Hi, we need a small round wheeled robot that searches a floor for the source of a smell. You know how we work: we do indoor-air jobs and build our own gear. The crew wants something to practise search patterns with and to show clients, on a hard indoor floor with a taped grid. The tape is 0.13 mm thick, doubled where lines cross. The source is a swab of ethanol, the air is dry, 15 to 30 °C. We'd build about 5 a year.

It has to turn on the spot inside a 180 mm circle, stay under 150 mm high and 600 g, and drive at 0.2 m/s or better. Without turning, it should tell whether the smell is stronger on its left or its right, from air taken at least 50 mm apart, with a settled reading within 15 s of stopping. It should also notice a wall or flat panel ahead, anywhere from 15 to 60 cm away. I want two hours on a charge. The vans already carry two-cell balance chargers, so it's 7.4 V with the usual three-way JST XH charge plug, and please hold the average draw to 4.8 W. One switch has to kill everything.

Our own technicians will fix it, so a battery or a wheel drive should swap in ten minutes with hand tools, and trainees should be able to see what's inside. Parts and outside work should stay under about €300 a robot. There's no money for anything that only pays off in the hundreds.

The designer's answer:

## What the brief asks of the machine

I assume 500 g, or 4.9 N, until one is weighed. Five robots a year at €300 rules out moulds and special castings, so everything comes from sheet, bar, a printer or a catalogue.

The load cases are small:
- **Driving:** a 0.4 m/s² start needs 0.2 N, and skid drag and rolling add about 0.3 N.
- **Knocks:** the whole weight, 4.9 N, acts sideways at the foot of a post.
- **Screws:** an M3 at 0.15 N m pulls about 250 N. This is the largest force on the chassis.

## Turning inside 180 mm

| Choice | Option | Result |
|---|---|---|
| Drive | **Two driven wheels and a skid** | Turns on its centre with two motors |
| | Three omni wheels | A third motor at 0.17 A adds 1.3 W: 6.1 W, and 1.6 h from the same pack. Even at the 0.09 A of plain driving, a pack aged to 80 % gives 1.04 Ah / 0.57 A = 1.8 h |
| Wheel place | **In slots inside the disc** | Tyre edges stay within 57 mm radius |
| | Outside a 140 mm disc, 3 mm clear | Tyre edges reach 92 mm radius: a 184 mm circle, too big |
| Body | **Two discs, 19.5 mm apart** | The discs are also the floor and roof of the air ducts |
| | One disc | Needs a separate duct box beside the electronics |
| Chassis | **Laser-cut clear acrylic** | No tooling, and trainees see inside |
| | Moulded shell | The mould alone, spread over five robots, breaks the price |
| | Aluminium sheet | Opaque, and conducts under open boards |

The decks are 140 mm across and 2.5 mm thick. The lower one is 42 mm above the floor. The two gearmotors lie in line between the wheels. Each reaches 28.6 mm inward from its face, which leaves 3.8 mm between their magnet discs at a track of 88 mm.

## Air from left and right

Slanted webs at the front rim form two mouths, 57 mm apart from middle to middle. Behind them a keel and two side walls make two ducts, each 22 × 19.5 mm. A heated tin-oxide gas sensor stands in each, with a 20 mm fan behind it.

I estimate 0.15 l/s from each fan. Over 429 mm² that is 0.35 m/s, so air reaches the sensor in about 0.1 s. The sensor's own lag takes up nearly all of the reading time.

The fan is taller than the gap, so it stands in a slot in the lower deck, with foam above it. About 1 mm stays open on each side of the fan, and some air leaks back there.

## Wheel drive: needed against available

| Item | Needed | Available |
|---|---|---|
| Torque per wheel | 0.5 N × 26 mm / 2 = 0.007 N m | 0.026 N m at 0.17 A |
| Torque when tyres slip at a wall | 2.2 N × 26 mm × 0.77 friction = 0.044 N m | 0.069 N m at the 0.35 A limit |
| Speed | 74 rpm for 0.2 m/s | 90 rpm in use: 0.245 m/s |
| Shaft bending | 2.2 N × 11.5 mm = 25 N mm | 13 MPa where the flat starts; steel bears over 200 |
| Gearbox bearing | 2.2 N, 13.5 mm outside its face | No rating to hand; wear to be tested |

The motor is an N20 size with a 100:1 gearbox. Stalled at 6 V, it would take 0.67 A and give 0.147 N m, so each bridge limits its current to 0.35 A.

The gearmotor's face is screwed to a bent aluminium bracket. Its screw heads are countersunk, because the hub turns only 0.4 mm away. The tyre is stretched 3 % over a turned hub at the bench, so no fitting force passes through the gearbox.

## Staying on three points

I estimate the centre of mass 5 mm ahead of the axle and 60 mm high. The front skid, 56.5 mm ahead, then carries 5 / 56.5 = 9 % of the weight. It lifts at 9.81 × 5 / 60 = 0.82 m/s², so the driver ramps speed at 0.4 m/s².

A second post at the rear hangs 3 mm off the floor. If the robot is pushed, it rocks back about 3°. The centre of mass is 34 mm above the axle, so it moves back by 34 × sin 3° = 1.8 mm. That is less than the 5 mm available, so the robot drops forward again.

Both posts are 9 × 6 mm. At the front, 4.9 N × 37 mm over 54 mm³ is 3.4 MPa; acrylic breaks at about 70 MPa. The sole has a 10 mm radius and meets doubled tape, 0.26 mm high, at 13°.

## Battery, heat and boards

The pack is 7.4 V, 1.3 Ah. At rated current the motors take 0.34 A, and the 5 V circuits take 0.3 A. That makes about 0.65 A, or 4.8 W.

The pack slides in from the left under a printed base that also carries the controller. The bay has 2 mm of height for the cells to swell. Foam presses the pack against a tall acrylic bracket, which the base braces near its top.

The 5 V regulator loses (8.4 − 5) × 0.3 = 1.0 W on a full pack, so it lies on a finned sink above the controller. The bridges lose only about 0.1 W each and carry small copper sinks.

Two infrared distance sensors, with a range of 100 to 800 mm, look straight ahead, with their beams 46 mm apart. Turned 25° outward, the beams would strike a wall 600 mm ahead about 0.6 m apart, and a narrower panel could stand between them unseen.

## Pieces, materials and processes

| Pieces | Material | Process | What it asks of the shape |
|---|---|---|---|
| Decks, webs, walls, pads, brackets, ledges | Acrylic | Laser | Flat; uprights have 8 mm tabs for slots with 0.3 mm play; all are cemented |
| Skid posts | Acrylic | Laser, sole milled | Flat blank with a tenon |
| Motor brackets | Aluminium 5052 | Laser, one bend | 1.5 mm sheet, 1.5 mm inside radius |
| Hubs | Aluminium 6061 | Turned | Round; one cross hole for the set screw |
| Nut strips | Brass | Sawn, tapped | Plain bar with two threads |
| Base | PETG | Printed roof down | Bay open toward the deck, so no support |
| Black sink | Aluminium 6063 | Sawn from profile | Same section throughout |
| Copper sinks | Copper | Skived | Straight, even fins |
| Boards | FR4 | Etched, soldered | Flat, with 3.2 mm screw holes |

Gearmotors, tyres, fans, sensors, battery, switch, plugs and fasteners are bought.

## Keeping battery voltage off the signal sockets

Wires drop to the motors and gas board through openings in both decks. On the boards we make ourselves, sockets at battery voltage use other connector families than the 5 V and signal sockets, so a battery lead won't fit a signal socket. Two leads of one kind, such as the encoders', can still be swapped. The toggle switch at the rear breaks the supply to drives and logic together.

## Assembly and service

1. Cement posts, pads, nut strips, webs and duct walls to the lower deck.
2. Build up the upper deck with brackets, distance sensors, base, switch, driver and bridges, then cement it on.
3. Raise the gas board into the ducts from below, then fit the two drives.
4. Fit controller, sink, battery and wiring.

The decks never come apart again. Tapped strips glued between them let each drive come off with two screws and a plug. The gas board does too, once both drives are off: seen from below, its rear edge overlaps their encoder boards by 0.5 mm. Holes and a wheel slot in the lower deck let a straight key reach the screws under the driver and bridge boards.

## Check against the brief

| Target | Verdict |
|---|---|
| 180 mm turning circle | Met: under 160 mm over the outermost wires and the corners of the distance sensors |
| Under 150 mm high | Met: about 129 mm over the wires |
| Under 600 g | To be weighed; 500 g estimated |
| 0.2 m/s | Met: 0.245 m/s |
| Crossing doubled tape | To be tested |
| Air points 50 mm apart | Met: 57 mm between the middles of the mouths. Telling left from right is to be tested, with both sensors first matched in clean air |
| Settled reading in 15 s | To be tested; about 10 s expected |
| Wall or panel at 15 to 60 cm | Wall and panel: 150 to 600 mm is within the sensors' 100 to 800 mm, to be tested on dark surfaces. Both sensors look straight ahead, because beams turned 25° outward would miss a panel under about 0.6 m wide at 60 cm. This gives up the view to the sides, and whether the sensors disturb each other has to be tested |
| 2 h, 4.8 W average | 4.8 W: met on paper when driving, at 0.48 A × 7.4 V = 3.6 W, to be measured; rated motor current would take all 4.8 W. 2 h: to be tested, since 1.3 Ah / 0.65 A = 2.0 h leaves nothing spare for an aged pack at that current. Driving should take less: 0.06 A free + 0.11 A × 0.007 / 0.026 = 0.09 A a motor, or 0.48 A in all. At 80 % of its capacity the pack then gives 1.04 Ah / 0.48 A = 2.2 h |
| Two-cell charger, XH plug | Met: three-way XH, with minus, centre tap and plus |
| One switch kills everything | Met for drives and logic; the controller's input and fuse, and the lead from there to the switch, stay live until the battery is unplugged, and the battery's own leads and charge lead are always live |
| Ten-minute swaps | To be tested |
| 15 to 30 °C | Regulator: met, since even without its sink 30 °C + 1.0 W × 60 °C/W = 90 °C, under its 125 °C limit. Gas sensors: drift to be tested |
| Inside visible | Met by clear decks and walls, except that the black base covers most of the battery |
| 5 a year, €300 | Not costed; parts and outside work must be priced before release. Sheet parts, one printed part and catalogue drives serve it |

Weak spots still open:
- The front skid is lightly loaded, so a push or a hard stop in reverse rocks the robot onto its tail. Its load must be weighed: with the centre of mass under 60 × 0.4 / 9.81 = 2.4 mm ahead, even the ramp lifts it, and weight must move forward.
- Even with both sensors looking straight ahead, a post or panel under 46 mm wide can pass between the two distance beams, and the 140 mm decks can strike a wider one that stands beside them. Seeing these takes more sensors across the front; the crew has to say whether they use such panels.
- Ethanol crazes stressed acrylic, and the front skid post can slide onto a swab on the floor. The swab must lie in a shallow open tin, and stay off the decks. The crew hasn't agreed to this yet; without the tin, the post needs a sole that ethanol doesn't craze, such as acetal.

design.py (build123d, millimetres) builds the pieces and their assembly, and ends with product, the parts list, where each made piece names the folder of its shop programs. Its other words: bodies: what moves as one, the first standing still; joins: how the copies of a body hold; joints: a tree, each at 0 in the pose drawn; holds_by: the pair that keeps a setting, or hand, or load; couples: gears, screws, belts and cables; rolls: how it runs on the floor; cables: drawn only; order: each copy with the way it comes from, and how far; show: about six seconds of the product at work; along: threaded on before the wire is fixed; yearly: how many are made in a year; spec: the ratings, loads, sizes and flows of such a product; drives: what moves each axis; unit: two parts of one bought reducer or screw. Part 1 of 2:

FILE: design.py
"""Sniffing robot: two clear decks on two driven wheels and a front skid, with a tail post just off the floor. The front is -y."""
import math

from build123d import *


# ---- Chassis
SHEET = 2.5
DECK_D = 140
LOWER_Z = 42
DECK_GAP = 19.5
LOWER_TOP = LOWER_Z + SHEET
UPPER_Z = LOWER_TOP + DECK_GAP
TOP = UPPER_Z + SHEET
TAB, TAB_PLAY = 8, 0.3  # tabs locate every cemented plate
M3_CLEAR = 3.4
WEB_L = 22
SIDE_WEB, NOSE_WEB, WEB_ANGLE = (32, -47.5), (9, -56), 45
KEEL_FRONT, TAIL_WEB_Y = -47.5, 46  # the tail web backs the rear post
WALL_X, WALL_FRONT, WALL_REAR, WALL_TABS = 24.5, -38.7, 18, (-29, 8)  # the outer walls of the two air ducts
SLOT_X, SLOT_W, SLOT_L = 43, 20.5, 60
MOTOR_WAY, MOTOR_WAY_SIZE = (0, 24), (30, 14)
WIRE_WAY, WIRE_WAY_D = (13, -4), 17
GAS_WAY, GAS_WAY_D = (2, 28), 12
KEY_WAY_D = 4.5  # lets a straight 2 mm key up to a screw under the upper deck
TAIL_WINDOW, TAIL_WINDOW_D = (25, 46), 22  # takes weight off the tail
SPARE_HOLE = (-56, -31.5)
PAD_W, PAD_L, PAD_Y, PAD_STEP = 32, 28, -53.5, 1.5
POST_W, POST_T, POST_Y, POST_TENON, SOLE_R = 9, 6, -56.5, 5, 10  # the domed sole meets doubled floor tape at 13 degrees
# The rear post stays clear of taped floors on loaded tyres; it touches if the robot is pushed, set down tail first or braked hard in reverse
REAR_POST_Y, REAR_POST_LIFT = 56.5, 3
REAR_PAD_W, REAR_PAD_L, REAR_PAD_T = 18, 15, 6

# ---- Wheels and drives
WHEEL_D, TYRE_W, TRACK = 52, 16.5, 88
TREAD_H, SIDEWALL_H, SEAM_W, SEAM_H = 5, 12, 0.6, 0.15
AXLE_Z = WHEEL_D / 2
BED_D, BED_W, FLANGE_D, HUB_BACK, HUB_FACE = 22, 11, 24, -7, 8.5
TYRE_BORE, TYRE_LIP = 21.3, 23.3  # 3 % under the bed and the flanges
HUB_NOSE_D, HUB_RAMP = 21, 2.6  # a 30 degree cone leads the tyre on, before the wheel meets its motor
HUB_BOSS_D, HUB_BOSS_END, SET_SCREW_Z, SET_SCREW_L = 12, -11.6, -9.3, 5  # the key passes between tyre and bracket
HUB_DISH_D, HUB_EDGE = 17, 0.3
MOTOR_X = 30.5
SHAFT_D, SHAFT_L, SHAFT_FLAT, BOSS_D, FACE_PITCH = 3, 10, 1, 4, 9  # N20 gearmotor face
SHAFT_PLAY, BOSS_PLAY, FACE_CLEAR, FACE_SINK_D = 0.03, 0.2, 1.8, 3.6  # ISO 15065 countersinks keep the M1.6 heads flush under the hub
HUB_FLOOR = MOTOR_X + SHAFT_L - TRACK / 2  # the shaft ends flush with the floor of the dish
GEARBOX_L, CAN_L, MOTOR_W, MOTOR_H, GEAR_RATIO = 9, 15, 12, 10, 100
ENCODER_T, ENCODER_SOCKET_Y = 1.2, 7  # its socket faces aft, free under the deck
MOUNT_T, MOUNT_R, MOUNT_W, MOUNT_FOOT, MOUNT_CHIN, MOUNT_CORNER = 1.5, 1.5, 30, 12, 8.5, 3
MOUNT_BOLT_X, STRIP_PITCH = -6.5, 20
STRIP_HOLES = [(0, -STRIP_PITCH / 2), (0, STRIP_PITCH / 2)]
MOUNT_HOLES = [(MOUNT_BOLT_X, y) for _, y in STRIP_HOLES]
STRIP_L, STRIP_W, STRIP_T, STRIP_ROOM = 28, 8, 3, 1

# ---- Noses: a fan at the end of each duct draws air from its mouth in the front rim over a gas sensor
# 0.15 l/s through 22 x 19.5 is 0.35 m/s: the air is at the sensor in 0.1 s, and the mouths are 57 apart
DUCT_X, GAS_SENSOR_Y, GAS_WINDOW = 12.25, -31.5, 10.5
FAN_Y, FAN_W, FAN_T, FAN_BORE, FAN_HUB_D, FAN_PITCH, FAN_BLADES = -18, 20, 6, 19, 9, 16, 5
FAN_FOAM_T = 3  # squeezed to 2 under the upper deck
GAS_Y, GAS_W, GAS_L, GAS_STRIP_Y = -21.5, 36, 32, -10  # one board, face down under the lower deck
FAN_PAD_Y, FAN_PAD_PITCH = -24, 3
TO5_CIRCLE, TO5_HOLE = 5.08, 0.7

# ---- Distance sensors
PLATE_W, PLATE_H, PLATE_AT = 45, 14, (23.2, -53.2)  # both look straight ahead; the sensors' leads pass over the plates
EAR_PITCH, EAR_T, EAR_Z = 37, 1.5, 7  # Sharp GP2Y0A21
EYE_DEPTH, EMITTER_X, RECEIVER_X, EYE_SOCKET = 13.5, 10.5, -9.5, (0, -4, 6.5)
CAN_D, CAN_H, CAN_AT, CAN_LEAD, CAN_PITCH = 16, 20, (11.5, -38), 3, 7.5
CAN_VENT_D = 9  # leaves each capacitor's vent free

# ---- Battery, base and brackets, in a frame turned against the axle
PACK_ANGLE = -30
BRACKET_AT, BRACKET_W, BRACKET_H, LEDGE_L = (-28, -46.25), 16, 33.5, 14
CLAMP_Z, SINK_AT = 26, (-28, -38)
SWITCH_BRACKET_AT, SWITCH_BRACKET_W, SWITCH_BRACKET_H, SWITCH_LEDGE_L = (-32, 48), 20, 24, 19.5
SWITCH_BRACKET_T = 6  # bears a knock on the lever
SWITCH_AT, SWITCH_HOLE, SWITCH_THROW, SWITCH_PIVOT = (-32, 39), 6.2, 12, 3
BATTERY_AT, BATTERY_DEPTH, BATTERY_H = (-5, -45), 36, 21
# along the pack from its right end: distance, front, back, bottom, top, corner radius; its wrap is smooth
BATTERY_ROWS = [(0, 3, 33, 2.5, 18.5, 5), (1.5, 1, 35, 0.8, 20.2, 5), (4, 0, 36, 0, 21, 5), (41, 0, 36, 0, 21, 5),
                (41.5, 0.5, 35.5, 0.5, 20.5, 5), (47, 0.5, 30, 0.5, 19.5, 5), (51, 0.7, 12, 3, 17.5, 4), (54, 1, 7.5, 8, 14.5, 2)]
RIBBON_FROM, RIBBON_L, RIBBON_W, RIBBON_T = 6, 60, 12, 0.5  # stuck along the pack's back; 12 stand out of the bay
BASE_AT, BASE_W, BASE_L, BASE_H, BASE_WALL = (-29, -8.5), 60, 53, 29.5, 2
BAY_END, BAY_L, BAY_H, LUG_W, LUG_Z = 24.5, 34, 23, 9, 22  # 2 of room for the cells to swell
BASE_SCREW_Y, BASE_POST_D, BASE_SEAT = 17, 10, 6  # the back is open, to take weight off the tail
BASE_SCREWS = [(y, BASE_SCREW_Y) for _, y in STRIP_HOLES]
INSERT_D, INSERT_L, INSERT_DEPTH = 4, 4, 5.5
CHARGE_WAYS = 3  # the standard JST XH balance plug of a two-cell pack
HOLSTER_Y, HOLSTER_Z, HOLSTER_DEPTH = 16.5, 12, 1.5  # parks the charge plug in the base's left wall
# Soft EPDM sponge (ASTM D1056 2A1), squeezed by a third: it presses a pack of 34.5 to 37 on the tall bracket with 8 to 18 N.
# Its ramp starts low, so that the pack's nose is past the bracket's edge before it is pushed forward
FOAM_L, FOAM_H, FOAM_T, FOAM_RAMP, FOAM_TOE, FOAM_X = 32, 20, 12, 8, 5, 2

# ---- Boards
PCB, PCB_HOLE, PCB_CORNER = 1.6, 3.2, 1
# JST series: pitch, hole, length beyond the end pins, depth behind and before the pins, height, height when mated, post
SERIES = {"PH": (2, 0.75, 1.95, 1.7, 2.8, 6, 8, 0.5), "EH": (2.5, 0.95, 2.5, 1.6, 2.2, 6, 8.1, 0.64),
          "XH": (2.5, 1, 2.45, 2.35, 3.4, 7, 9.8, 0.64), "ZH": (1.5, 0.7, 1.5, 1.3, 2.2, 4.5, 6, 0.5)}
SHROUD, SOCKET_FLOOR, TAIL_L, PLUG_GRIP = 0.5, 1.5, 3.2, 0.04
# Socket: its plug, series, ways, lies on its side. PH carries only 5 V and signals, and every 4-way PH has +5V first and ground last.
# Each lead at battery voltage has a series and a number of ways that no other kind of lead has
CONNECTORS = {
    "Socket 2": ("Plug 2", "PH", 2, False), "Socket 4": ("Plug 4", "PH", 4, False),
    "Side socket 4": ("Plug 4", "PH", 4, True), "Gas socket": ("Plug 4", "PH", 4, True),
    "Side socket 2": ("Battery plug", "XH", 2, True), "Switch socket": ("Switch plug", "EH", 2, False),
    "Socket 3": ("Plug 3", "EH", 3, False), "Supply socket": ("Supply plug", "EH", 4, False),
    "Bridge socket": ("Bridge plug", "ZH", 4, False), "Output socket": ("Output plug", "ZH", 2, False)}
SURFACE_MOUNTED = ["Gas socket"]
SHORT_SPACER, DRIVER_SPACER, BRIDGE_SPACER, SINK_SPACER = 3, 8, 6, 8
CONTROLLER_AT, CONTROLLER_W, CONTROLLER_L = (-27, -10.5), 56, 45
CONTROLLER_HOLES = [(17, -1.5), (-11.5, -10), (-24, 10)]  # all clear of the black sink
# name: socket, x and y of the middle of its pin row, turn
CONTROLLER_SOCKETS = {
    "battery": ("Side socket 2", -20.4, -17.5, -90), "switch": ("Switch socket", -4.5, 7, 0), "regulator": ("Socket 3", -10.5, -3.3, 0),
    "driver": ("Supply socket", 9, 19.5, 0), "left command": ("Socket 2", 24, -6, 90), "right command": ("Socket 2", 24, 1, 90),
    "right encoder": ("Socket 4", 24, 10, 90), "left encoder": ("Socket 4", 21.5, 19.5, 0), "eyes": ("Socket 4", 17, 10, 90),
    "noses": ("Side socket 4", -21, 16.2, 180)}
DRIVER_AT, DRIVER_W, DRIVER_L = (47, -6), 36, 48
DRIVER_HOLES = [(x, y) for x in (-13, 13) for y in (-20, 20)]
DRIVER_SOCKETS = {
    "supply": ("Supply socket", -14, 9.2, -90), "left command": ("Socket 2", -1.5, -19.5, 0), "right command": ("Socket 2", 5.5, -19.5, 0),
    "front bridge": ("Bridge socket", -14, -11.2, -90), "rear bridge": ("Bridge socket", -14, -2.3, -90)}
DIP_PITCH, DIP_ROWS, DIP_W, DIP_H, DIP_HOLE = 2.54, 7.62, 6.4, 4.2, 0.8
PIC_AT, PIC_PINS, LABEL_L, LABEL_W, CARD = (2.2, 9.3), 18, 19, 5.5, 0.5
BRIDGE_L, BRIDGE_W, BRIDGE_END, BRIDGE_CHIP_X, BRIDGE_CHIP_H = 31, 10, 4, -11, 1.6
FRONT_BRIDGE_AT, REAR_BRIDGE_AT = (53.5, -35.1), (16, 53.5)
WIRE_HOLE, PAD_COLUMN, PAD_PITCH = 0.8, -20.3, 2.2
BRIDGE_SUPPLY_PADS = [(PAD_COLUMN, (k - 1.5) * PAD_PITCH) for k in range(4)]
BRIDGE_SOCKETS = {"motor": ("Output socket", -23.8, 0, -90)}
GAS_SOCKETS = {"lead": ("Gas socket", 0, 2, 0)}

# ---- Heat sinks and small parts
SINK_L, SINK_FRONT, SINK_WEB, SINK_FIN = 23, 9, 2, 1.4
SINK_FINS = [(10, -3.5, 9.5), (13.7, -3.5, 9.5), (17.4, -2.5, 5.5)]  # place, bottom, top
REGULATOR_TAB, REGULATOR_LEAD = 2.7, (17, 2.6)  # TO-220FP
COPPER_ROOT, COPPER_FIN, COPPER_FIN_H, COPPER_FINS = 2, 1, 8, 5
FRONT_SINK, REAR_SINK = (3, 9), (2, 14)  # fin pitch, fin length
SHIM_L, SHIM_W, SHIM_WINDOW = 13, 9, (7, 6)
STUD_L = 6  # ends clear above the base's lug
TAG_Y, TAG_SLOT = 21, (6.6, 1.3)
TAG_OUTLINE = [(-12, -6), (10, -4), (15, 4), (4, 8), (4, 11), (-2, 9)]
# Every screw through acrylic bears on a washer, board or nut strip, and is tightened to 0.15 N m: 250 N, under 9 MPa.
# A wave washer keeps it tight; on the spacers, the nut above the board locks the screw in its spacer.
NUT_H, WASHER_T, CAP_GRIP = 2.4, 0.5, 0.04
# Soldered joints in heat-shrink sleeves. name: diameter, bore, length, and for each copy the two points that its axis runs through
SPLICES = {
    "Red splice": (3.6, 2.8, 11, [((-1, -26, 87), (-4, -21, 95)), ((12, -2, 105), (22, 2, 108))]),
    "Black splice": (2.8, 1.8, 8, [((21, -19, 99), (26, -13, 105)), ((11, 30, 98), (19, 28, 95))]),
    "Long splice": (2.6, 1.7, 15, [((-1, -13, 90), (3, -7, 102))]),
    "Blue splice": (4.6, 2, 10, [((-15, -35, 96), (-7, -38, 93))]),
    "Yellow splice": (4.4, 2, 10, [((14, -28, 91), (19, -22, 97))])}
SPLICE_MOUTH = 1.5
TAPE_AT, TAPE_L, TAPE_W, TAPE_PITCH, TAPE_BORE = ((6, 18, 119), (16, 19, 119)), 10, 6.4, 2.8, 1.8

STAND = (Align.CENTER, Align.CENTER, Align.MIN)
HANG = (Align.CENTER, Align.CENTER, Align.MAX)
UPRIGHT = Rot(90, 0, 0) * Pos(0, 0, -SHEET / 2)
FLIP = Rot(180, 0, 0)


def spot(xy, z=0, turn=0):
    return Pos(xy[0], xy[1], z) * Rot(0, 0, turn)


def both(xy):
    """A place on the left and its mirror image on the right."""
    return [(-xy[0], xy[1]), xy]


PACK = Rot(0, 0, PACK_ANGLE)
WEBS = [*(spot(p, turn=a) for web in (SIDE_WEB, NOSE_WEB) for p, a in zip(both(web), (WEB_ANGLE, -WEB_ANGLE))), spot((0, TAIL_WEB_Y), turn=90)]
KEEL_L = FAN_Y + FAN_T / 2 - KEEL_FRONT
KEEL = spot((0, KEEL_FRONT + KEEL_L / 2), turn=90)
WALLS = [spot(p, turn=90) for p in both((WALL_X, 0))]
PLATES = [spot(p) for p in both(PLATE_AT)]
BRACKET, SWITCH_BRACKET, BASE = PACK * spot(BRACKET_AT), PACK * spot(SWITCH_BRACKET_AT), PACK * spot(BASE_AT)
SIDES = [Rot(0, 0, 180), Location()]
MOUNTS = [side * Pos(MOTOR_X, 0, 0) for side in SIDES]
BRIDGES = [spot(FRONT_BRIDGE_AT), PACK * spot(REAR_BRIDGE_AT)]
MOUNT_BOLTS = [m * spot(p) for m in MOUNTS for p in MOUNT_HOLES]
GAS_STRIP, BASE_STRIP = spot((0, GAS_STRIP_Y), turn=90), BASE * spot((0, BASE_SCREW_Y), turn=90)
GAS_BOLTS = [GAS_STRIP * spot(p) for p in STRIP_HOLES]
# On the gas board, which lies face down
GAS_HOLES = both((STRIP_PITCH / 2, GAS_Y - GAS_STRIP_Y))
GAS_SENSORS = both((DUCT_X, GAS_Y - GAS_SENSOR_Y))
FAN_PADS = [[(x + side * FAN_PAD_PITCH / 2, GAS_Y - FAN_PAD_Y) for side in (-1, 1)] for x in (-DUCT_X, DUCT_X)]
DRIVER_BOLTS = [spot(DRIVER_AT) * spot(p) for p in DRIVER_HOLES]
BASE_BOLTS = [BASE * spot(p) for p in BASE_SCREWS]
BASE_INSERTS = [(CONTROLLER_AT[0] + x - BASE_AT[0], CONTROLLER_AT[1] + y - BASE_AT[1]) for x, y in CONTROLLER_HOLES]
LUG_X, LUG_END = BRACKET_AT[0] - BASE_AT[0], BRACKET_AT[1] + SHEET / 2 - BASE_AT[1]


# ---------------------------------------------------------------- acrylic chassis
def make_lower_deck():
    with BuildPart() as deck:
        with BuildSketch():
            Circle(DECK_D / 2)
            with Locations(*both((SLOT_X, 0))):
                RectangleRounded(SLOT_W, SLOT_L, 1, mode=Mode.SUBTRACT)
            with Locations(MOTOR_WAY):
                SlotOverall(*MOTOR_WAY_SIZE, mode=Mode.SUBTRACT)
            with Locations(*both(TAIL_WINDOW)):
                Circle(TAIL_WINDOW_D / 2, mode=Mode.SUBTRACT)
            with Locations(*WEBS, KEEL, *(wall * Pos(WALL_TABS[0], 0) for wall in WALLS)):
                Rectangle(TAB + TAB_PLAY, SHEET + TAB_PLAY, mode=Mode.SUBTRACT)
            with Locations((0, POST_Y), (0, REAR_POST_Y)):
                Rectangle(POST_TENON + TAB_PLAY, POST_T + TAB_PLAY, mode=Mode.SUBTRACT)
            # Each fan stands in a slot, and its gas sensor in a window ahead of it
            with Locations(*both((DUCT_X, FAN_Y))):
                Rectangle(FAN_W + TAB_PLAY, FAN_T + TAB_PLAY, mode=Mode.SUBTRACT)
                Rectangle(GAS_WINDOW, FAN_Y - GAS_SENSOR_Y, align=(Align.CENTER, Align.MAX), mode=Mode.SUBTRACT)
            with Locations(*both((DUCT_X, GAS_SENSOR_Y))):
                Circle(GAS_WINDOW / 2, mode=Mode.SUBTRACT)
            with Locations(*MOUNT_BOLTS, *GAS_BOLTS):
                Circle(M3_CLEAR / 2, mode=Mode.SUBTRACT)
            # The two inner driver screws are reached through the wheel slot
            with Locations(*BRIDGES, *(bolt for bolt in DRIVER_BOLTS if bolt.position.X > DRIVER_AT[0])):
                Circle(KEY_WAY_D / 2, mode=Mode.SUBTRACT)
        extrude(amount=SHEET)
    return deck.part


def make_upper_deck():
    with BuildPart() as deck:
        with BuildSketch():
            Circle(DECK_D / 2)
            with Locations(*WEBS, KEEL, *(wall * Pos(y, 0) for wall in WALLS for y in WALL_TABS), *PLATES, BRACKET):
                Rectangle(TAB + TAB_PLAY, SHEET + TAB_PLAY, mode=Mode.SUBTRACT)
            with Locations(SWITCH_BRACKET):
                Rectangle(TAB + TAB_PLAY, SWITCH_BRACKET_T + TAB_PLAY, mode=Mode.SUBTRACT)
            with Locations(*both(CAN_AT)):
                Circle(CAN_VENT_D / 2, mode=Mode.SUBTRACT)
            with Locations(*DRIVER_BOLTS, *BRIDGES, *BASE_BOLTS, SPARE_HOLE):
                Circle(M3_CLEAR / 2, mode=Mode.SUBTRACT)
            for place, d in ((WIRE_WAY, WIRE_WAY_D), (GAS_WAY, GAS_WAY_D)):
                with Locations(place):
                    Circle(d / 2, mode=Mode.SUBTRACT)
        extrude(amount=SHEET)
    return deck.part


def upright(width, height, top_tab=False, holes=(), thickness=SHEET):
    """A plate that stands on a deck: y = 0 is the shoulder above its tab."""
    with BuildPart() as plate:
        with BuildSketch():
            Rectangle(width, height, align=(Align.CENTER, Align.MIN))
            with Locations((0, -SHEET)):
                Rectangle(TAB, height + SHEET * (2 if top_tab else 1), align=(Align.CENTER, Align.MIN))
            for hole in holes:
                with Locations(hole):
                    Circle(M3_CLEAR / 2, mode=Mode.SUBTRACT)
        extrude(amount=thickness)
    return plate.part


def make_web():
    return upright(WEB_L, DECK_GAP, top_tab=True)


def make_keel():
    """Keeps the left air from the right, up to the fans."""
    return upright(KEEL_L, DECK_GAP, top_tab=True)


def make_duct_wall():
    """x = 0 is over the axle; the notch keeps the motor's nut strip in its place."""
    left = (Align.MIN, Align.MIN)
    with BuildPart() as wall:
        with BuildSketch():
            with Locations((WALL_FRONT, 0)):
                Rectangle(WALL_REAR - WALL_FRONT, DECK_GAP, align=left)
            with Locations((WALL_TABS[0], -SHEET), *((x, DECK_GAP) for x in WALL_TABS)):
                Rectangle(TAB, SHEET, align=(Align.CENTER, Align.MIN))
            Rectangle(STRIP_L + TAB_PLAY, STRIP_T + STRIP_ROOM, align=(Align.CENTER, Align.MIN), mode=Mode.SUBTRACT)
        extrude(amount=SHEET)
    return wall.part


def make_sensor_plate():
    return upright(PLATE_W, PLATE_H, holes=both((EAR_PITCH / 2, EAR_Z)))


def make_tall_bracket():
    return upright(BRACKET_W, BRACKET_H, top_tab=True, holes=[(0, CLAMP_Z)])


def make_switch_bracket():
    return upright(SWITCH_BRACKET_W, SWITCH_BRACKET_H, top_tab=True, thickness=SWITCH_BRACKET_T)


def ledge(width, length, hole_y, hole_d, bracket_t=SHEET):
    """A shelf, notched over the top tab of its bracket; y = 0 is that bracket's middle."""
    with BuildPart() as shelf:
        with BuildSketch():
            with Locations((0, -bracket_t / 2)):
                Rectangle(width, length, align=(Align.CENTER, Align.MIN))
            Rectangle(TAB + TAB_PLAY, bracket_t, mode=Mode.SUBTRACT)
            with Locations((0, hole_y)):
                Circle(hole_d / 2, mode=Mode.SUBTRACT)
        extrude(amount=SHEET)
    return shelf.part


def make_sink_ledge():
    return ledge(BRACKET_W, LEDGE_L, SINK_AT[1] - BRACKET_AT[1], M3_CLEAR)


def make_switch_ledge():
    return ledge(SWITCH_BRACKET_W, SWITCH_LEDGE_L, SWITCH_BRACKET_AT[1] - SWITCH_AT[1], SWITCH_HOLE, SWITCH_BRACKET_T)


def skid_pad(width, length, middle=PAD_Y - POST_Y, thickness=SHEET):
    """Its origin is the middle of the mortise, which takes the post's whole section."""
    with BuildPart() as pad:
        with BuildSketch():
            with Locations((0, middle)):
                Rectangle(width, length)
            Rectangle(POST_W + TAB_PLAY, POST_T + TAB_PLAY, mode=Mode.SUBTRACT)
        extrude(amount=thickness)
    return pad.part


def make_upper_pad():
    return skid_pad(PAD_W + 2 * PAD_STEP, PAD_L - PAD_STEP)


def make_lower_pad():
    return skid_pad(PAD_W, PAD_L)


def make_rear_pad():
    return skid_pad(REAR_PAD_W, REAR_PAD_L, 0, REAR_PAD_T)


def post(height):
    """Lies flat, with the crown of its sole at y = 0. Its shoulder bears on the lower deck, and its tenon locates it there."""
    with BuildPart() as bar:
        with BuildSketch():
            Rectangle(POST_W, height, align=(Align.CENTER, Align.MIN))
            Rectangle(POST_TENON, height + SHEET, align=(Align.CENTER, Align.MIN))
        extrude(amount=POST_T)
        with BuildSketch(Plane.XY.offset(POST_T / 2)):
            with Locations((0, -1)):
                Rectangle(POST_W, SOLE_R, align=(Align.MIN, Align.MIN))
            with Locations((0, SOLE_R)):
                Circle(SOLE_R, mode=Mode.SUBTRACT)
        revolve(axis=Axis((0, 0, POST_T / 2), (0, 1, 0)), mode=Mode.SUBTRACT)
    return bar.part


def make_skid_post():
    return post(LOWER_Z)


def make_rear_post():
    return post(LOWER_Z - REAR_POST_LIFT)


# ---------------------------------------------------------------- drives
def make_motor_bracket():
    """Its origin is on the shaft, at the gearbox's face."""
    rise = LOWER_Z - AXLE_Z
    with BuildPart() as bracket:
        with BuildSketch(Plane.XZ) as section:
            Polygon((0, -MOUNT_CHIN), (MOUNT_T, -MOUNT_CHIN), (MOUNT_T, rise), (-MOUNT_FOOT, rise),
                    (-MOUNT_FOOT, rise - MOUNT_T), (0, rise - MOUNT_T), align=None)
            fillet(section.vertices().sort_by_distance((MOUNT_T, rise, 0))[0], MOUNT_R + MOUNT_T)
            fillet(section.vertices().sort_by_distance((0, rise - MOUNT_T, 0))[0], MOUNT_R)
        extrude(amount=MOUNT_W / 2, both=True)
        fillet(bracket.edges().filter_by(Axis.X).group_by(Axis.Z)[0] + bracket.edges().filter_by(Axis.Z).group_by(Axis.X)[0], MOUNT_CORNER)
        with BuildSketch(Plane.YZ):
            Circle((BOSS_D + BOSS_PLAY) / 2)
        extrude(amount=MOUNT_T, mode=Mode.SUBTRACT)
        with Locations(Plane.YZ.offset(MOUNT_T)), GridLocations(0, FACE_PITCH, 1, 2):
            CounterSinkHole(FACE_CLEAR / 2, FACE_SINK_D / 2, MOUNT_T, 90)
        with BuildSketch(Plane.XY.offset(rise)):
            with Locations(*MOUNT_HOLES):
                Circle(M3_CLEAR / 2)
        extrude(amount=-MOUNT_T, mode=Mode.SUBTRACT)
    return bracket.part


def make_nut_strip():
    """Stays between the decks, so that a drive, the noses or the base come off from outside by two screws."""
    with BuildPart() as strip:
        Box(STRIP_W, STRIP_L, STRIP_T, align=STAND)
        with Locations(*STRIP_HOLES):
            Hole(3 / 2)
    return strip.part


def make_hub():
    """z = 0 is the middle of the tyre; the boss with the set screw stands inboard of it."""
    bed, flange, bore, boss, dish, e = BED_D / 2, FLANGE_D / 2, SHAFT_D / 2, HUB_BOSS_D / 2, HUB_DISH_D / 2, HUB_EDGE
    with BuildPart() as hub:
        with BuildSketch(Plane.XZ):
            Polygon((bore, HUB_BOSS_END + e), (bore + e, HUB_BOSS_END), (boss - e, HUB_BOSS_END), (boss, HUB_BOSS_END + e),
                    (boss, HUB_BACK), (flange - e, HUB_BACK), (flange, HUB_BACK + e), (flange, -BED_W / 2), (bed, -BED_W / 2),
                    (bed, BED_W / 2), (flange, BED_W / 2), (flange, HUB_FACE - HUB_RAMP), (HUB_NOSE_D / 2, HUB_FACE),
                    (dish, HUB_FACE), (dish, HUB_FLOOR), (bore, HUB_FLOOR), align=None)
        revolve(axis=Axis.Z)
        with BuildSketch(Plane.XZ):
            with Locations((0, SET_SCREW_Z)):
                Circle(3 / 2)
        extrude(amount=-boss, mode=Mode.SUBTRACT)
    return hub.part


def make_tyre():
    """A flattened crown with the mould's seam round its middle."""
    shoulder = WHEEL_D / 2 - SEAM_H - TREAD_H
    with BuildPart() as tyre:
        with BuildSketch(Plane.XZ):
            with Locations((shoulder, 0)):
                Ellipse(SIDEWALL_H, TYRE_W / 2)
                Rectangle(SIDEWALL_H, TYRE_W, align=(Align.MIN, Align.CENTER), mode=Mode.SUBTRACT)
                Ellipse(TREAD_H, TYRE_W / 2)
                Rectangle(TREAD_H + SEAM_H, SEAM_W, align=(Align.MIN, Align.CENTER))
            Rectangle(TYRE_LIP, TYRE_W, mode=Mode.SUBTRACT)
            with Locations((TYRE_BORE / 2, 0)):
                Rectangle(shoulder - TYRE_BORE / 2, BED_W, align=(Align.MIN, Align.CENTER))
        revolve(axis=Axis.Z)
    return tyre.part


def make_gearbox():
    """Brass plates, pillars and the two stacks of compound gears."""
    with BuildPart() as box:
        for z, t in ((0, 1.5), (0.8 - GEARBOX_L, 0.8)):
            with BuildSketch(Plane.XY.offset(z)):
                RectangleRounded(MOTOR_W, MOTOR_H, 1)
            extrude(amount=-t)
        Cylinder(BOSS_D / 2, 0.7, align=STAND)
        with Locations((-4.6, 3.6), (4.6, -3.6)):
            Cylinder(1.1, GEARBOX_L, align=HANG)
        for x, y, levels in ((3.4, 2.4, (-4.0, -7.0)), (-3.4, -2.4, (-4.7, -6.3))):
            with Locations((x, y)):
                Cylinder(1.1, GEARBOX_L, align=HANG)
            with Locations(*[(x, y, z) for z in levels]):
                Cylinder(2.5, 0.6, align=HANG)
        with Locations((0, 0, 1)):
            Cylinder(SHAFT_D / 2, GEARBOX_L + 1, align=HANG, mode=Mode.SUBTRACT)
        with Locations(*both((FACE_PITCH / 2, 0))):
            Cylinder(0.8, 2, align=HANG, mode=Mode.SUBTRACT)
    return box.part


def make_motor_can():
    with BuildPart() as can:
        with BuildSketch(Plane.XY.offset(-GEARBOX_L)):
            Circle(MOTOR_W / 2)
            Rectangle(MOTOR_W, MOTOR_H, mode=Mode.INTERSECT)
            Circle(0.52, mode=Mode.SUBTRACT)
        extrude(amount=-CAN_L)
        with Locations((0, 0, -GEARBOX_L - 1)):
            Cylinder(3.8, CAN_L - 2.5, align=HANG, mode=Mode.SUBTRACT)
    return can.part


def make_encoder():
    """The board on the motor's tail, with two Hall sensors."""
    with BuildPart() as board:
        with BuildSketch(Plane.XY.offset(-GEARBOX_L - CAN_L)):
            with Locations((0, 3.5)):
                RectangleRounded(14, 19, 1)
            Circle(1, mode=Mode.SUBTRACT)
        extrude(amount=-ENCODER_T)
        with Locations((0, 0, -GEARBOX_L - CAN_L - ENCODER_T)):
            with PolarLocations(3.5, 2, 225, 180):
                Box(1.6, 2.9, 1, align=HANG)
    return board.part


def make_rotor():
    """Pinion, armature, commutator and the encoder's magnet disc on one spindle."""
    with BuildPart() as rotor:
        for z, d, length in ((-5.2, 1, 23.3), (-5.2, 2.4, 2.8), (-10.2, 7, 9.5), (-20, 2.5, 2.3), (-26.6, 9, 2)):
            with Locations((0, 0, z)):
                Cylinder(d / 2, length, align=HANG)
    return rotor.part


def make_output_shaft():
    with BuildPart() as shaft:
        with Locations((0, 0, -5)):
            Cylinder((SHAFT_D - SHAFT_PLAY) / 2, SHAFT_L + 5, align=STAND)
        with Locations((0, 0, -1.6)):
            Cylinder(2.9, 1.6, align=HANG)
        chamfer(shaft.edges().sort_by(Axis.Z)[-1], 0.3)
        with Locations((0, SHAFT_FLAT, 2)):
            Box(SHAFT_D, 1, SHAFT_L, align=(Align.CENTER, Align.MIN, Align.MIN), mode=Mode.SUBTRACT)
    return shaft.part


# ---------------------------------------------------------------- fans
def make_fan_frame():
    """Blows along +z, where four struts carry the motor."""
    with BuildPart() as frame:
        with BuildSketch():
            RectangleRounded(FAN_W, FAN_W, 1.5)
            Circle(FAN_BORE / 2, mode=Mode.SUBTRACT)
            with GridLocations(FAN_PITCH, FAN_PITCH, 2, 2):
                Circle(1, mode=Mode.SUBTRACT)
        extrude(amount=FAN_T / 2, both=True)
        with Locations((0, 0, FAN_T / 2)):
            Cylinder(FAN_HUB_D / 2, 1, align=HANG)
            with PolarLocations(0, 2, 0, 180):
                Box(FAN_W - 0.4, 1, 0.8, align=HANG)
            Cylinder(1.5, FAN_T - 1.5, align=HANG)
    return frame.part


def make_fan_rotor():
    with BuildPart() as rotor:
        with PolarLocations(FAN_BORE / 4 + 1.7, FAN_BLADES), Locations((0, 0, -0.5)):
            Box(4.6, 5, 0.4, rotation=(35, 0, 0))
        with Locations((0, 0, 0.3 - FAN_T / 2)):
            Cylinder(FAN_HUB_D / 2, FAN_T - 1.6, align=STAND)
        with Locations((0, 0, 1.45 - FAN_T / 2)):
            Cylinder(1.55, FAN_T, align=STAND, mode=Mode.SUBTRACT)
    return rotor.part


def make_fan_foam():
    with BuildPart() as strip:
        with BuildSketch():
            RectangleRounded(FAN_W, FAN_T, 0.5)
        extrude(amount=FAN_FOAM_T)
    return strip.part


# ---------------------------------------------------------------- battery and base
def make_battery():
    with BuildPart() as pack:
        for along, front, back, bottom, top, r in BATTERY_ROWS:
            with BuildSketch(Plane.YZ.offset(-along)):
                with Locations(((front + back) / 2, (bottom + top) / 2)):
                    RectangleRounded(back - front, top - bottom, r)
        loft(ruled=True)
    return pack.part


def make_base():
    """Carries the controller, braces the tall bracket and roofs the battery, which slides in from the left."""
    rib = BAY_L - BASE_L / 2
    with BuildPart() as base:
        with BuildSketch():
            RectangleRounded(BASE_W, BASE_L, 2)
        extrude(amount=BASE_H)
        with Locations((BAY_END, rib, 0)):
            Box(BASE_W, BAY_L, BAY_H, align=(Align.MAX, Align.MAX, Align.MIN), mode=Mode.SUBTRACT)
        with BuildSketch():
            with Locations((0, rib + BASE_WALL)):
                Rectangle(BASE_W - 2 * BASE_WALL, BASE_L - BAY_L, align=(Align.CENTER, Align.MIN))
            with Locations(*BASE_SCREWS):
                Circle(BASE_POST_D / 2, mode=Mode.SUBTRACT)
                Rectangle(BASE_WALL, BASE_SCREW_Y - rib, align=(Align.CENTER, Align.MAX), mode=Mode.SUBTRACT)
        extrude(amount=BASE_H - BASE_WALL, mode=Mode.SUBTRACT)
        with Locations((LUG_X, LUG_END, LUG_Z)):
            Box(LUG_W, -LUG_END - BASE_L / 2, BASE_H - LUG_Z, align=(Align.CENTER, Align.MIN, Align.MIN))
        with Locations(*[(x, y, BASE_H) for x, y in BASE_INSERTS]):
            Cylinder(INSERT_D + 0.5, BASE_H - BAY_H, align=HANG)
        with BuildSketch():
            RectangleRounded(BASE_W, BASE_L, 2)
            with Locations((LUG_X, LUG_END)):
                Rectangle(LUG_W, -LUG_END, align=(Align.CENTER, Align.MIN))
        extrude(amount=BASE_H, mode=Mode.INTERSECT)
        with Locations(*[(x, y, BASE_H) for x, y in BASE_INSERTS]):
            Hole(INSERT_D / 2, INSERT_DEPTH)
        with BuildSketch(Plane.XZ.offset(-LUG_END)):
            with Locations((LUG_X, CLAMP_Z)):
                Circle(INSERT_D / 2)
        extrude(amount=-INSERT_DEPTH - 1, mode=Mode.SUBTRACT)
        with Locations(*[(x, y, BASE_SEAT) for x, y in BASE_SCREWS]):
            CounterSinkHole(M3_CLEAR / 2, 3.36, BASE_SEAT, 90)
            Cylinder(3.36, BASE_H, align=STAND, mode=Mode.SUBTRACT)
        length, depth, _ = shroud("XH", CHARGE_WAYS)
        with Locations((-BASE_W / 2, HOLSTER_Y, HOLSTER_Z)):
            Box(2 * BASE_WALL, depth - 2 * SHROUD, length - 2 * SHROUD, mode=Mode.SUBTRACT)
    return base.part


def make_foam_pad():
    """Cut in plan; y = 0 is the face that sticks to the base."""
    left, right = -FOAM_L / 2, FOAM_L / 2
    with BuildPart() as pad:
        with BuildSketch():
            Polygon((left, 0), (left, -FOAM_TOE), (left + FOAM_RAMP, -FOAM_T), (right, -FOAM_T), (right, 0), align=None)
        extrude(amount=FOAM_H)
    return pad.part


def make_ribbon():
    with BuildPart() as ribbon:
        with BuildSketch():
            RectangleRounded(RIBBON_L, RIBBON_W, 3)
        extrude(amount=RIBBON_T)
    return ribbon.part


# ---------------------------------------------------------------- boards
def pin_row(series, ways):
    return [((k - (ways - 1) / 2) * SERIES[series][0], 0) for k in range(ways)]


def shroud(series, ways):
    """A header's length and depth, and the y of its middle."""
    pitch, _, beyond, behind, before, *_ = SERIES[series]
    return pitch * (ways - 1) + 2 * beyond, behind + before, (behind - before) / 2


def side_entry(series):
    """Lays a header down, with its mouth toward -y."""
    return Pos(0, -0.25, SERIES[series][4]) * Rot(90, 0, 0)


def dip_pins(pins):
    """Along x, with pin 1 at the left of the front row."""
    row = [(k - (pins / 2 - 1) / 2) * DIP_PITCH for k in range(pins // 2)]
    return [(x, -DIP_ROWS / 2) for x in row] + [(x, DIP_ROWS / 2) for x in reversed(row)]


def bare_board(width, length, middle, holes, sockets, *leads):
    with BuildPart() as board:
        with BuildSketch():
            with Locations(middle):
                RectangleRounded(width, length, PCB_CORNER)
            with Locations(*holes):
                Circle(PCB_HOLE / 2, mode=Mode.SUBTRACT)
            for kind, x, y, turn in sockets.values():
                _, series, ways, _ = CONNECTORS[kind]
                with Locations(spot((x, y), turn=turn)), Locations(*pin_row(series, ways)):
                    Circle(SERIES[series][1] / 2, mode=Mode.SUBTRACT)
            for d, places in leads:
                with Locations(*places):
                    Circle(d / 2, mode=Mode.SUBTRACT)
        extrude(amount=PCB)
    return board.part


def make_controller_board():
    return bare_board(CONTROLLER_W, CONTROLLER_L, (0, 0), CONTROLLER_HOLES, CONTROLLER_SOCKETS)


def make_driver_board():
    legs = [(PIC_AT[0] + x, PIC_AT[1] + y) for x, y in dip_pins(PIC_PINS)]
    return bare_board(DRIVER_W, DRIVER_L, (0, 0), DRIVER_HOLES, DRIVER_SOCKETS, (DIP_HOLE, legs))


def make_bridge_board():
    return bare_board(BRIDGE_L, BRIDGE_W, (BRIDGE_END - BRIDGE_L / 2, 0), [(0, 0)], BRIDGE_SOCKETS, (WIRE_HOLE, BRIDGE_SUPPLY_PADS))


def make_gas_board():
    legs = [(x + p.position.X, y + p.position.Y) for x, y in GAS_SENSORS for p in PolarLocations(TO5_CIRCLE / 2, 4)]
    return bare_board(GAS_W, GAS_L, (0, 0), GAS_HOLES, {}, (TO5_HOLE, legs), (WIRE_HOLE, FAN_PADS[0] + FAN_PADS[1]))


def make_socket(series, ways, side=False, tails=True):
    """JST shrouded header; the window in one wall keys the plug."""
    pitch, _, _, behind, _, height, _, post = SERIES[series]
    length, depth, middle = shroud(series, ways)
    with BuildPart() as socket:
        with Locations(side_entry(series) if side else Location()):
            with Locations((0, middle)):
                Box(length, depth, height, align=STAND)
            with Locations((0, middle, SOCKET_FLOOR)):
                Box(length - 2 * SHROUD, depth - 2 * SHROUD, height, align=STAND, mode=Mode.SUBTRACT)
            with Locations((0, behind, SOCKET_FLOOR + 1)):
                Box(pitch * (ways - 1), 3 * SHROUD, height, align=STAND, mode=Mode.SUBTRACT)
            with Locations(*pin_row(series, ways)):
                Box(post, post, height - 1, align=STAND)
        if side:
            with Locations((0, 0.55)):
                Box(length, 1.6, 3.4, align=STAND)
        if tails:
            with Locations(*pin_row(series, ways)):
                Cylinder(post / 2, TAIL_L, align=HANG)
    return socket.part


def make_plug(series, ways):
    pitch, _, _, behind, _, height, mated, post = SERIES[series]
    length, depth, middle = shroud(series, ways)
    with BuildPart() as plug:
        with Locations((0, middle, SOCKET_FLOOR)):
            Box(length - 2 * SHROUD, depth - 2 * SHROUD + PLUG_GRIP, height - SOCKET_FLOOR, align=STAND)
        with Locations((0, behind - 0.4, height)):
            Box(pitch * (ways - 1) - 0.2, 0.8, height - SOCKET_FLOOR - 1.5, align=HANG)
        with Locations((0, middle, height)):
            Box(length, depth, mated - height, align=STAND)
        with Locations(*pin_row(series, ways)):
            Box(post, post, height - 0.9, align=STAND, mode=Mode.SUBTRACT)
            with Locations((0, 0, mated)):
                Box(pitch - 0.3, pitch - 0.1, 0.6, align=HANG, mode=Mode.SUBTRACT)
    return plug.part


def make_pic():
    with BuildPart() as chip:
        with Locations((0, 0, DIP_H)):
            Box(PIC_PINS / 2 * DIP_PITCH, DIP_W, 3.4, align=HANG)
        with Locations((-PIC_PINS / 4 * DIP_PITCH, 0, DIP_H)):
            Cylinder(0.9, 0.6, align=HANG, mode=Mode.SUBTRACT)
    return chip.part


def make_pic_leg():
    """Its origin is in the board's hole; the chip lies toward +y."""
    with BuildPart() as leg:
        with Locations((0, DIP_ROWS / 2 - DIP_W / 2, 0)):
            Box(1.4, 0.74, 2.8, align=(Align.CENTER, Align.MAX, Align.MIN))
        Box(0.46, 0.25, 3.2, align=HANG)
    return leg.part


def make_chip_label():
    with BuildPart() as label:
        with BuildSketch():
            RectangleRounded(LABEL_L, LABEL_W, 1.5)
        extrude(amount=CARD)
    return label.part


def make_bridge_chip():
    """HSOP-8."""
    with BuildPart() as chip:
        Box(3.9, 4.9, BRIDGE_CHIP_H, align=STAND)
        with GridLocations(0, 1.27, 1, 4):
            Box(6, 0.4, 0.25, align=STAND)
    return chip.part


def make_gas_sensor():
    """TO-5 can; the air enters by six holes in its lid."""
    with BuildPart() as sensor:
        Cylinder(1.5, 0.6, align=STAND)
        with Locations((0, 0, 0.6)):
            Cylinder(4.6, 0.5, align=STAND)
            Cylinder(4.1, 7.8, align=STAND)
        with Locations((0, 0, 2)):
            Cylinder(3.8, 6.1, align=STAND, mode=Mode.SUBTRACT)
        with Locations((0, 0, 9)), PolarLocations(2.2, 6):
            Cylinder(0.5, 2, align=HANG, mode=Mode.SUBTRACT)
        with Locations((0, 0, 0.6)), PolarLocations(TO5_CIRCLE / 2, 4):
            Cylinder(0.275, 3.6, align=HANG)
    return sensor.part


# ---------------------------------------------------------------- heat sinks and regulator
def make_black_sink():
    """Its origin is the screw hole, on the underside of the web."""
    with BuildPart() as sink:
        with BuildSketch(Plane.XZ.offset(SINK_FRONT)):
            Rectangle(2 * SINK_FINS[-1][0], SINK_WEB, align=(Align.CENTER, Align.MIN))
            for x, bottom, top in SINK_FINS:
                with Locations(*both((x, (bottom + top) / 2))):
                    SlotOverall(top - bottom, SINK_FIN, rotation=90)
        extrude(amount=-SINK_L)
        Hole(PCB_HOLE / 2)
    return sink.part


def copper_sink(pitch, length):
    with BuildPart() as sink:
        Box(pitch * (COPPER_FINS - 1) + COPPER_FIN, length, COPPER_ROOT, align=STAND)
        with Locations((0, 0, COPPER_ROOT)), GridLocations(pitch, 0, COPPER_FINS, 1):
            Box(COPPER_FIN, length, COPPER_FIN_H, align=STAND)
    return sink.part


def make_front_sink():
    return copper_sink(*FRONT_SINK)


def make_rear_sink():
    return copper_sink(*REAR_SINK)


def make_sink_shim():
    """As thick as the bridge chip, so that the copper sink can't be rocked off it."""
    with BuildPart() as shim:
        with BuildSketch():
            Rectangle(SHIM_L, SHIM_W)
            Rectangle(*SHIM_WINDOW, mode=Mode.SUBTRACT)
        extrude(amount=BRIDGE_CHIP_H)
    return shim.part


def make_regulator():
    front = (Align.CENTER, Align.MIN, Align.MIN)
    with BuildPart() as regulator:
        with Locations((0, -3.3)):
            Box(10.2, 16, REGULATOR_TAB, align=front)
        with Locations((0, 3.5)):
            Box(10.2, 9.2, 4.5, align=front)
        Hole(PCB_HOLE / 2)
        with Locations((0, *REGULATOR_LEAD)), GridLocations(DIP_PITCH, 0, 3, 1):
            Box(0.9, 5, 0.5, align=(Align.CENTER, Align.MAX, Align.CENTER))
    return regulator.part


def make_tag():
    with BuildPart() as tag:
        with BuildSketch():
            Polygon(*TAG_OUTLINE, align=None)
            SlotOverall(*TAG_SLOT, mode=Mode.SUBTRACT)
        extrude(amount=CARD)
    return tag.part


# ---------------------------------------------------------------- distance sensors, capacitors, switch
def make_sensor_case():
    """Looks along -y, plug upward; its origin is on its back, between the ears."""
    with BuildPart() as case:
        with BuildSketch(Plane.XZ):
            SlotOverall(44.5, 7.5)
            with Locations(*both((EAR_PITCH / 2, 0))):
                Circle(1.6, mode=Mode.SUBTRACT)
        extrude(amount=EAR_T)
        for x, width, height, depth in ((0, 29.5, 13, 6.3), (0, 29.5, 7.2, 11.5), (10.8, 7.9, 8.4, EYE_DEPTH), (-6.6, 16.3, 8.4, EYE_DEPTH)):
            with BuildSketch(Plane.XZ):
                with Locations((x, 0)):
                    Rectangle(width, height)
            extrude(amount=depth)
        with BuildSketch(Plane.XZ.offset(EYE_DEPTH)):
            with Locations((-6.6, 0)):
                Rectangle(14.9, 7)
        extrude(amount=-1, mode=Mode.SUBTRACT)
        with BuildSketch(Plane.XZ.offset(EYE_DEPTH)):
            with Locations((EMITTER_X, 0), (RECEIVER_X, 0)):
                Circle(3.1)
            with Locations((4.2, 1)):
                Circle(1.4)
        extrude(amount=-3, mode=Mode.SUBTRACT)
    return case.part


def make_lens():
    with BuildPart() as lens:
        with BuildSketch(Plane.XZ):
            with BuildLine():
                Polyline((0, 2.4), (0, 0), (3.1, 0), (3.1, 0.5))
                RadiusArc((3.1, 0.5), (0, 2.4), -3.5)
            make_face()
        revolve(axis=Axis.Z)
    return lens.part


def make_sensor_tongue():
    """The end of the sensor's own board, which carries its socket."""
    with BuildPart() as tongue:
        with BuildSketch(Plane.XZ):
            RectangleRounded(10.1, 5.9, 0.5, align=(Align.CENTER, Align.MIN))
        extrude(amount=-1.2)
    return tongue.part


def make_capacitor():
    """Stands on its head, leads upward."""
    with BuildPart() as can:
        with BuildSketch(Plane.XZ):
            Rectangle(CAN_D / 2, CAN_H, align=(Align.MIN, Align.MIN))
            with Locations((CAN_D / 2 + 0.4, CAN_H - 3.5)):
                Circle(1.1, mode=Mode.SUBTRACT)
            with Locations((0, CAN_H)):
                Rectangle(CAN_D - 4, 1, mode=Mode.SUBTRACT)
        revolve(axis=Axis.Z)
        fillet(can.edges().filter_by(GeomType.CIRCLE).filter_by(lambda e: e.radius > CAN_D / 2 - 0.1 and not 1 < e.center().Z < CAN_H - 1), 1)
        with Locations(*[(x, 0, CAN_H - 1) for x in (-CAN_PITCH / 2, CAN_PITCH / 2)]):
            Cylinder(0.4, CAN_LEAD + 1, align=STAND)
    return can.part


def make_switch_body():
    """z = 0 is the face of the panel."""
    with BuildPart() as body:
        with Locations((0, 0, -SHEET)):
            Box(13, 8, 10, align=HANG)
            Cylinder(3, SHEET + 5.5, align=STAND)
        with Locations((0, 0, -SHEET - 10)), GridLocations(4.7, 0, 3, 1):
            Box(0.8, 2, 4, align=HANG)
        with Locations((0, 0, SWITCH_PIVOT)):
            Sphere(2.05, mode=Mode.SUBTRACT)
            Cylinder(1.95, 3, align=STAND, mode=Mode.SUBTRACT)
    return body.part


def make_switch_lever():
    with BuildPart() as lever:
        Sphere(2)
        Cylinder(1.25, 13, align=STAND)
    return lever.part


def make_switch_cap():
    bore = (2.5 - CAP_GRIP) / 2
    with BuildPart() as cap:
        with BuildSketch(Plane.XZ):
            with BuildLine():
                Polyline((0, 8), (bore, 8), (bore, 0), (2, 0), (2.4, 8))
                RadiusArc((2.4, 8), (0, 10.4), -2.4)
                Line((0, 10.4), (0, 8))
            make_face()
        revolve(axis=Axis.Z)
    return cap.part

def make_tape():
    """Four soldered joints, each in its own sleeve, taped two by two."""
    with BuildPart() as tape:
        with BuildSketch():
            RectangleRounded(TAPE_W, TAPE_W, (TAPE_W - TAPE_PITCH) / 2)
        extrude(amount=TAPE_L / 2, both=True)
        with Locations((0, 0, -TAPE_L / 2), (0, 0, TAPE_L / 2)), GridLocations(TAPE_PITCH, TAPE_PITCH, 2, 2):
            Cylinder(TAPE_BORE / 2, 2 * SPLICE_MOUTH, mode=Mode.SUBTRACT)
    return tape.part


def make_splice(name):
    d, bore, length, _ = SPLICES[name]
    with BuildPart() as splice:
        Cylinder(d / 2, length)
        fillet(splice.edges().filter_by(GeomType.CIRCLE), (d - bore) / 3)
        with Locations((0, 0, -length / 2), (0, 0, length / 2)):
            Cylinder(bore / 2, 2 * SPLICE_MOUTH, mode=Mode.SUBTRACT)
    return splice.part


# ---------------------------------------------------------------- fasteners
def make_pan_screw(length):
    """ISO 7045 M3."""
    with BuildPart() as screw:
        Cylinder(2.8, 2.4, align=STAND)
        fillet(screw.edges().sort_by(Axis.Z)[-1], 1.2)
        Cylinder(1.5, length, align=HANG)
        chamfer(screw.edges().sort_by(Axis.Z)[0], 0.3)
        with Locations((0, 0, 2.4)), PolarLocations(0, 2, 0, 180):
            Box(3, 0.75, 1.4, align=HANG, mode=Mode.SUBTRACT)
    return screw.part


def make_button_screw(length):
    """ISO 7380 M3."""
    with BuildPart() as screw:
        Cylinder(2.85, 1.65, align=STAND)
        fillet(screw.edges().sort_by(Axis.Z)[-1], 1.4)
        Cylinder(1.5, length, align=HANG)
        chamfer(screw.edges().sort_by(Axis.Z)[0], 0.3)
        with BuildSketch(Plane.XY.offset(1.65)):
            RegularPolygon(1, 6, major_radius=False)
        extrude(amount=-1.1, mode=Mode.SUBTRACT)
    return screw.part


def make_motor_screw(length):
    """ISO 7046 M1.6."""
    with BuildPart() as screw:
        Cone(0.8, FACE_SINK_D / 2, FACE_SINK_D / 2 - 0.8, align=HANG)
        Cylinder(0.8, length, align=HANG)
        with PolarLocations(0, 2, 0, 180):
            Box(1.6, 0.4, 0.6, align=HANG, mode=Mode.SUBTRACT)
    return screw.part


def make_countersunk_screw(length):
    """ISO 10642 M3."""
    with BuildPart() as screw:
        Cone(1.5, 3.36, 1.86, align=HANG)
        Cylinder(1.5, length, align=HANG)
        with BuildSketch():
            RegularPolygon(1, 6, major_radius=False)
        extrude(amount=-1.2, mode=Mode.SUBTRACT)
    return screw.part


def make_set_screw(length):
    """ISO 4026 M3."""
    with BuildPart() as screw:
        Cylinder(1.5, length, align=HANG)
        chamfer(screw.edges().sort_by(Axis.Z)[0], 0.36)
        with BuildSketch():
            RegularPolygon(0.75, 6, major_radius=False)
        extrude(amount=-1.6, mode=Mode.SUBTRACT)
    return screw.part


def make_hexagon(flats, height, bore):
    """A nut or a hexagon spacer."""
    with BuildPart() as nut:
        Cylinder(flats * 0.58, height, align=STAND)
        chamfer(nut.edges().filter_by(GeomType.CIRCLE), flats * 0.07)
        with BuildSketch():
            RegularPolygon(flats / 2, 6, major_radius=False)
            Circle(bore / 2, mode=Mode.SUBTRACT)
        extrude(amount=height, mode=Mode.INTERSECT)
    return nut.part


def make_ring(d, bore, height, align=STAND):
    """A washer, round spacer or threaded insert."""
    with BuildPart() as ring:
        Cylinder(d / 2, height, align=align)
        Cylinder(bore / 2, height, align=align, mode=Mode.SUBTRACT)
    return ring.part


def make_sink_spacer():
    """M3 hexagon spacer, male and female."""
    with BuildPart() as spacer:
        with BuildSketch():
            RegularPolygon(2.5, 6, major_radius=False)
        extrude(amount=SINK_SPACER)
        Cylinder(1.5, STUD_L, align=HANG)
        with Locations((0, 0, SINK_SPACER)):
            Hole(1.5, 5.5)
    return spacer.part


# ---------------------------------------------------------------- places
def up(z):
    return Pos(0, 0, z)


MOTORS = [Pos(side * MOTOR_X, 0, AXLE_Z) * Rot(0, side * 90, 0) for side in (-1, 1)]
WHEELS = [m * up(TRACK / 2 - MOTOR_X) for m in MOTORS]
MOTOR_SOCKETS = [m * Pos(0, ENCODER_SOCKET_Y, SERIES["PH"][4] - GEARBOX_L - CAN_L) * Rot(-90, 0, 0) * Rot(0, 0, 180) for m in MOTORS]
FANS = [spot(p, LOWER_Z + FAN_W / 2) * Rot(-90, 0, 0) for p in both((DUCT_X, FAN_Y))]
EYES = [p * Pos(0, -SHEET / 2, TOP + EAR_Z) for p in PLATES]
EYE_SOCKETS = [e * Pos(*EYE_SOCKET) * Rot(0, 0, 180) * Pos(0, 1, 0) for e in EYES]
EARS = [e * Pos(x, 0, 0) * Rot(90, 0, 0) for e in EYES for x in (-EAR_PITCH / 2, EAR_PITCH / 2)]
CANS = [spot(p, TOP) for p in both(CAN_AT)]
BATTERY = PACK * spot(BATTERY_AT, TOP)
CHARGE_PLUG = (BASE * Pos(-BASE_W / 2, HOLSTER_Y, TOP + HOLSTER_Z) * Rot(0, -90, 0)
               * Pos(0, -shroud("XH", CHARGE_WAYS)[2], -HOLSTER_DEPTH - SOCKET_FLOOR))
CLAMP = BRACKET * up(TOP + CLAMP_Z) * Rot(90, 0, 0)
LEDGE_TOP, SWITCH_TOP = TOP + BRACKET_H + SHEET, TOP + SWITCH_BRACKET_H + SHEET
SINK = PACK * spot(SINK_AT, LEDGE_TOP + WASHER_T + SINK_SPACER)
SWITCH = PACK * spot(SWITCH_AT, SWITCH_TOP)
LEVER = SWITCH * up(SWITCH_PIVOT) * Rot(0, SWITCH_THROW, 0)
CONTROLLER = PACK * spot(CONTROLLER_AT, TOP + BASE_H + SHORT_SPACER)
DRIVER = spot(DRIVER_AT, TOP + WASHER_T + DRIVER_SPACER)
BRIDGE_BOARDS = [b * up(TOP + WASHER_T + BRIDGE_SPACER) for b in BRIDGES]
BRIDGE_CHIPS = [b * Pos(BRIDGE_CHIP_X, 0, PCB) for b in BRIDGE_BOARDS]
GAS_BOARD = Pos(0, GAS_Y, LOWER_Z) * FLIP
PIC = DRIVER * spot(PIC_AT, PCB)
BOARDS = {"Controller board-1": (CONTROLLER, CONTROLLER_SOCKETS), "Driver board-1": (DRIVER, DRIVER_SOCKETS),
          "Bridge board-1": (BRIDGE_BOARDS[0], BRIDGE_SOCKETS), "Bridge board-2": (BRIDGE_BOARDS[1], BRIDGE_SOCKETS),
          "Gas board-1": (GAS_BOARD, GAS_SOCKETS)}
# board, name, socket, place
SOCKETS = [(board, name, kind, place * spot((x, y), PCB, turn))
           for board, (place, table) in BOARDS.items() for name, (kind, x, y, turn) in table.items()]


def plug_place(kind, place):
    _, series, _, side = CONNECTORS[kind]
    return place * side_entry(series) if side else place


def sockets(name):
    socket = make_socket(*CONNECTORS[name][1:], tails=name not in SURFACE_MOUNTED)
    return [place * socket for _, _, kind, place in SOCKETS if kind == name]


def plugs(name):
    plug = make_plug(*next(entry[1:3] for entry in CONNECTORS.values() if entry[0] == name))
    return [plug_place(kind, place) * plug for _, _, kind, place in SOCKETS if CONNECTORS[kind][0] == name]


def between(a, b):
    """Midway from a to b, with z along them and x upward."""
    way = (Vector(b) - Vector(a)).normalized()
    return Plane((Vector(a) + Vector(b)) / 2, Vector(0, 0, 1) - way * way.Z, way).location


def splices(name):
    return [between(*axis) for axis in SPLICES[name][3]]


TAPE = between(*TAPE_AT)


# ---------------------------------------------------------------- harness: an end is a point, and the way that its wire leaves it
def end(place, at, way=(0, 0, 1)):
    return (place * Pos(*at)).position, ((place * Pos(*way)).position - place.position).normalized()


def pins(place, series, ways):
    return [end(place, (x, y, SERIES[series][6] - 0.5)) for x, y in pin_row(series, ways)]


def plug_ends(board, name):
    kind, place = next(s[2:] for s in SOCKETS if s[:2] == (board, name))
    return pins(plug_place(kind, place), *CONNECTORS[kind][1:3])


def controller(name):
    return plug_ends("Controller board-1", name)


def driver(name):
    return plug_ends("Driver board-1", name)


def splice_end(name, copy, side, turn=None):
    """One wire lies in the middle of a mouth; three lie round it, each at its turn."""
    place = splices(name)[copy - 1] * (Location() if turn is None else Rot(0, 0, turn) * Pos(0.75, 0, 0))
    return [end(place, (0, 0, side * (SPLICES[name][2] / 2 - SPLICE_MOUTH)), (0, 0, side))]


def tape_ends(side):
    corners = ((1, 1), (-1, 1), (1, -1), (-1, -1))
    return [end(TAPE, (x * TAPE_PITCH / 2, y * TAPE_PITCH / 2, side * (TAPE_L / 2 - SPLICE_MOUTH)), (0, 0, side)) for x, y in corners]


def can_lead(copy, side, way):
    return [end(CANS[copy - 1], (side * CAN_PITCH / 2, 0, CAN_H + CAN_LEAD), way)]


def bridge_pads(copy):
    return [end(BRIDGE_BOARDS[copy - 1], (x, y, 0), (-0.3, 0, -1)) for x, y in BRIDGE_SUPPLY_PADS]


def fan_ends(copy):
    """The two leads at the foot of a fan's frame, and their pads on the gas board."""
    leads = [end(FANS[copy - 1], (side * 3 * FAN_PAD_PITCH / 2, FAN_BORE / 2 - 0.6, -FAN_T / 2), (-side, -0.5, -0.5)) for side in (-1, 1)]
    return leads, [end(GAS_BOARD, (x, y, 0), (0, 0, -1)) for x, y in FAN_PADS[copy - 1]]
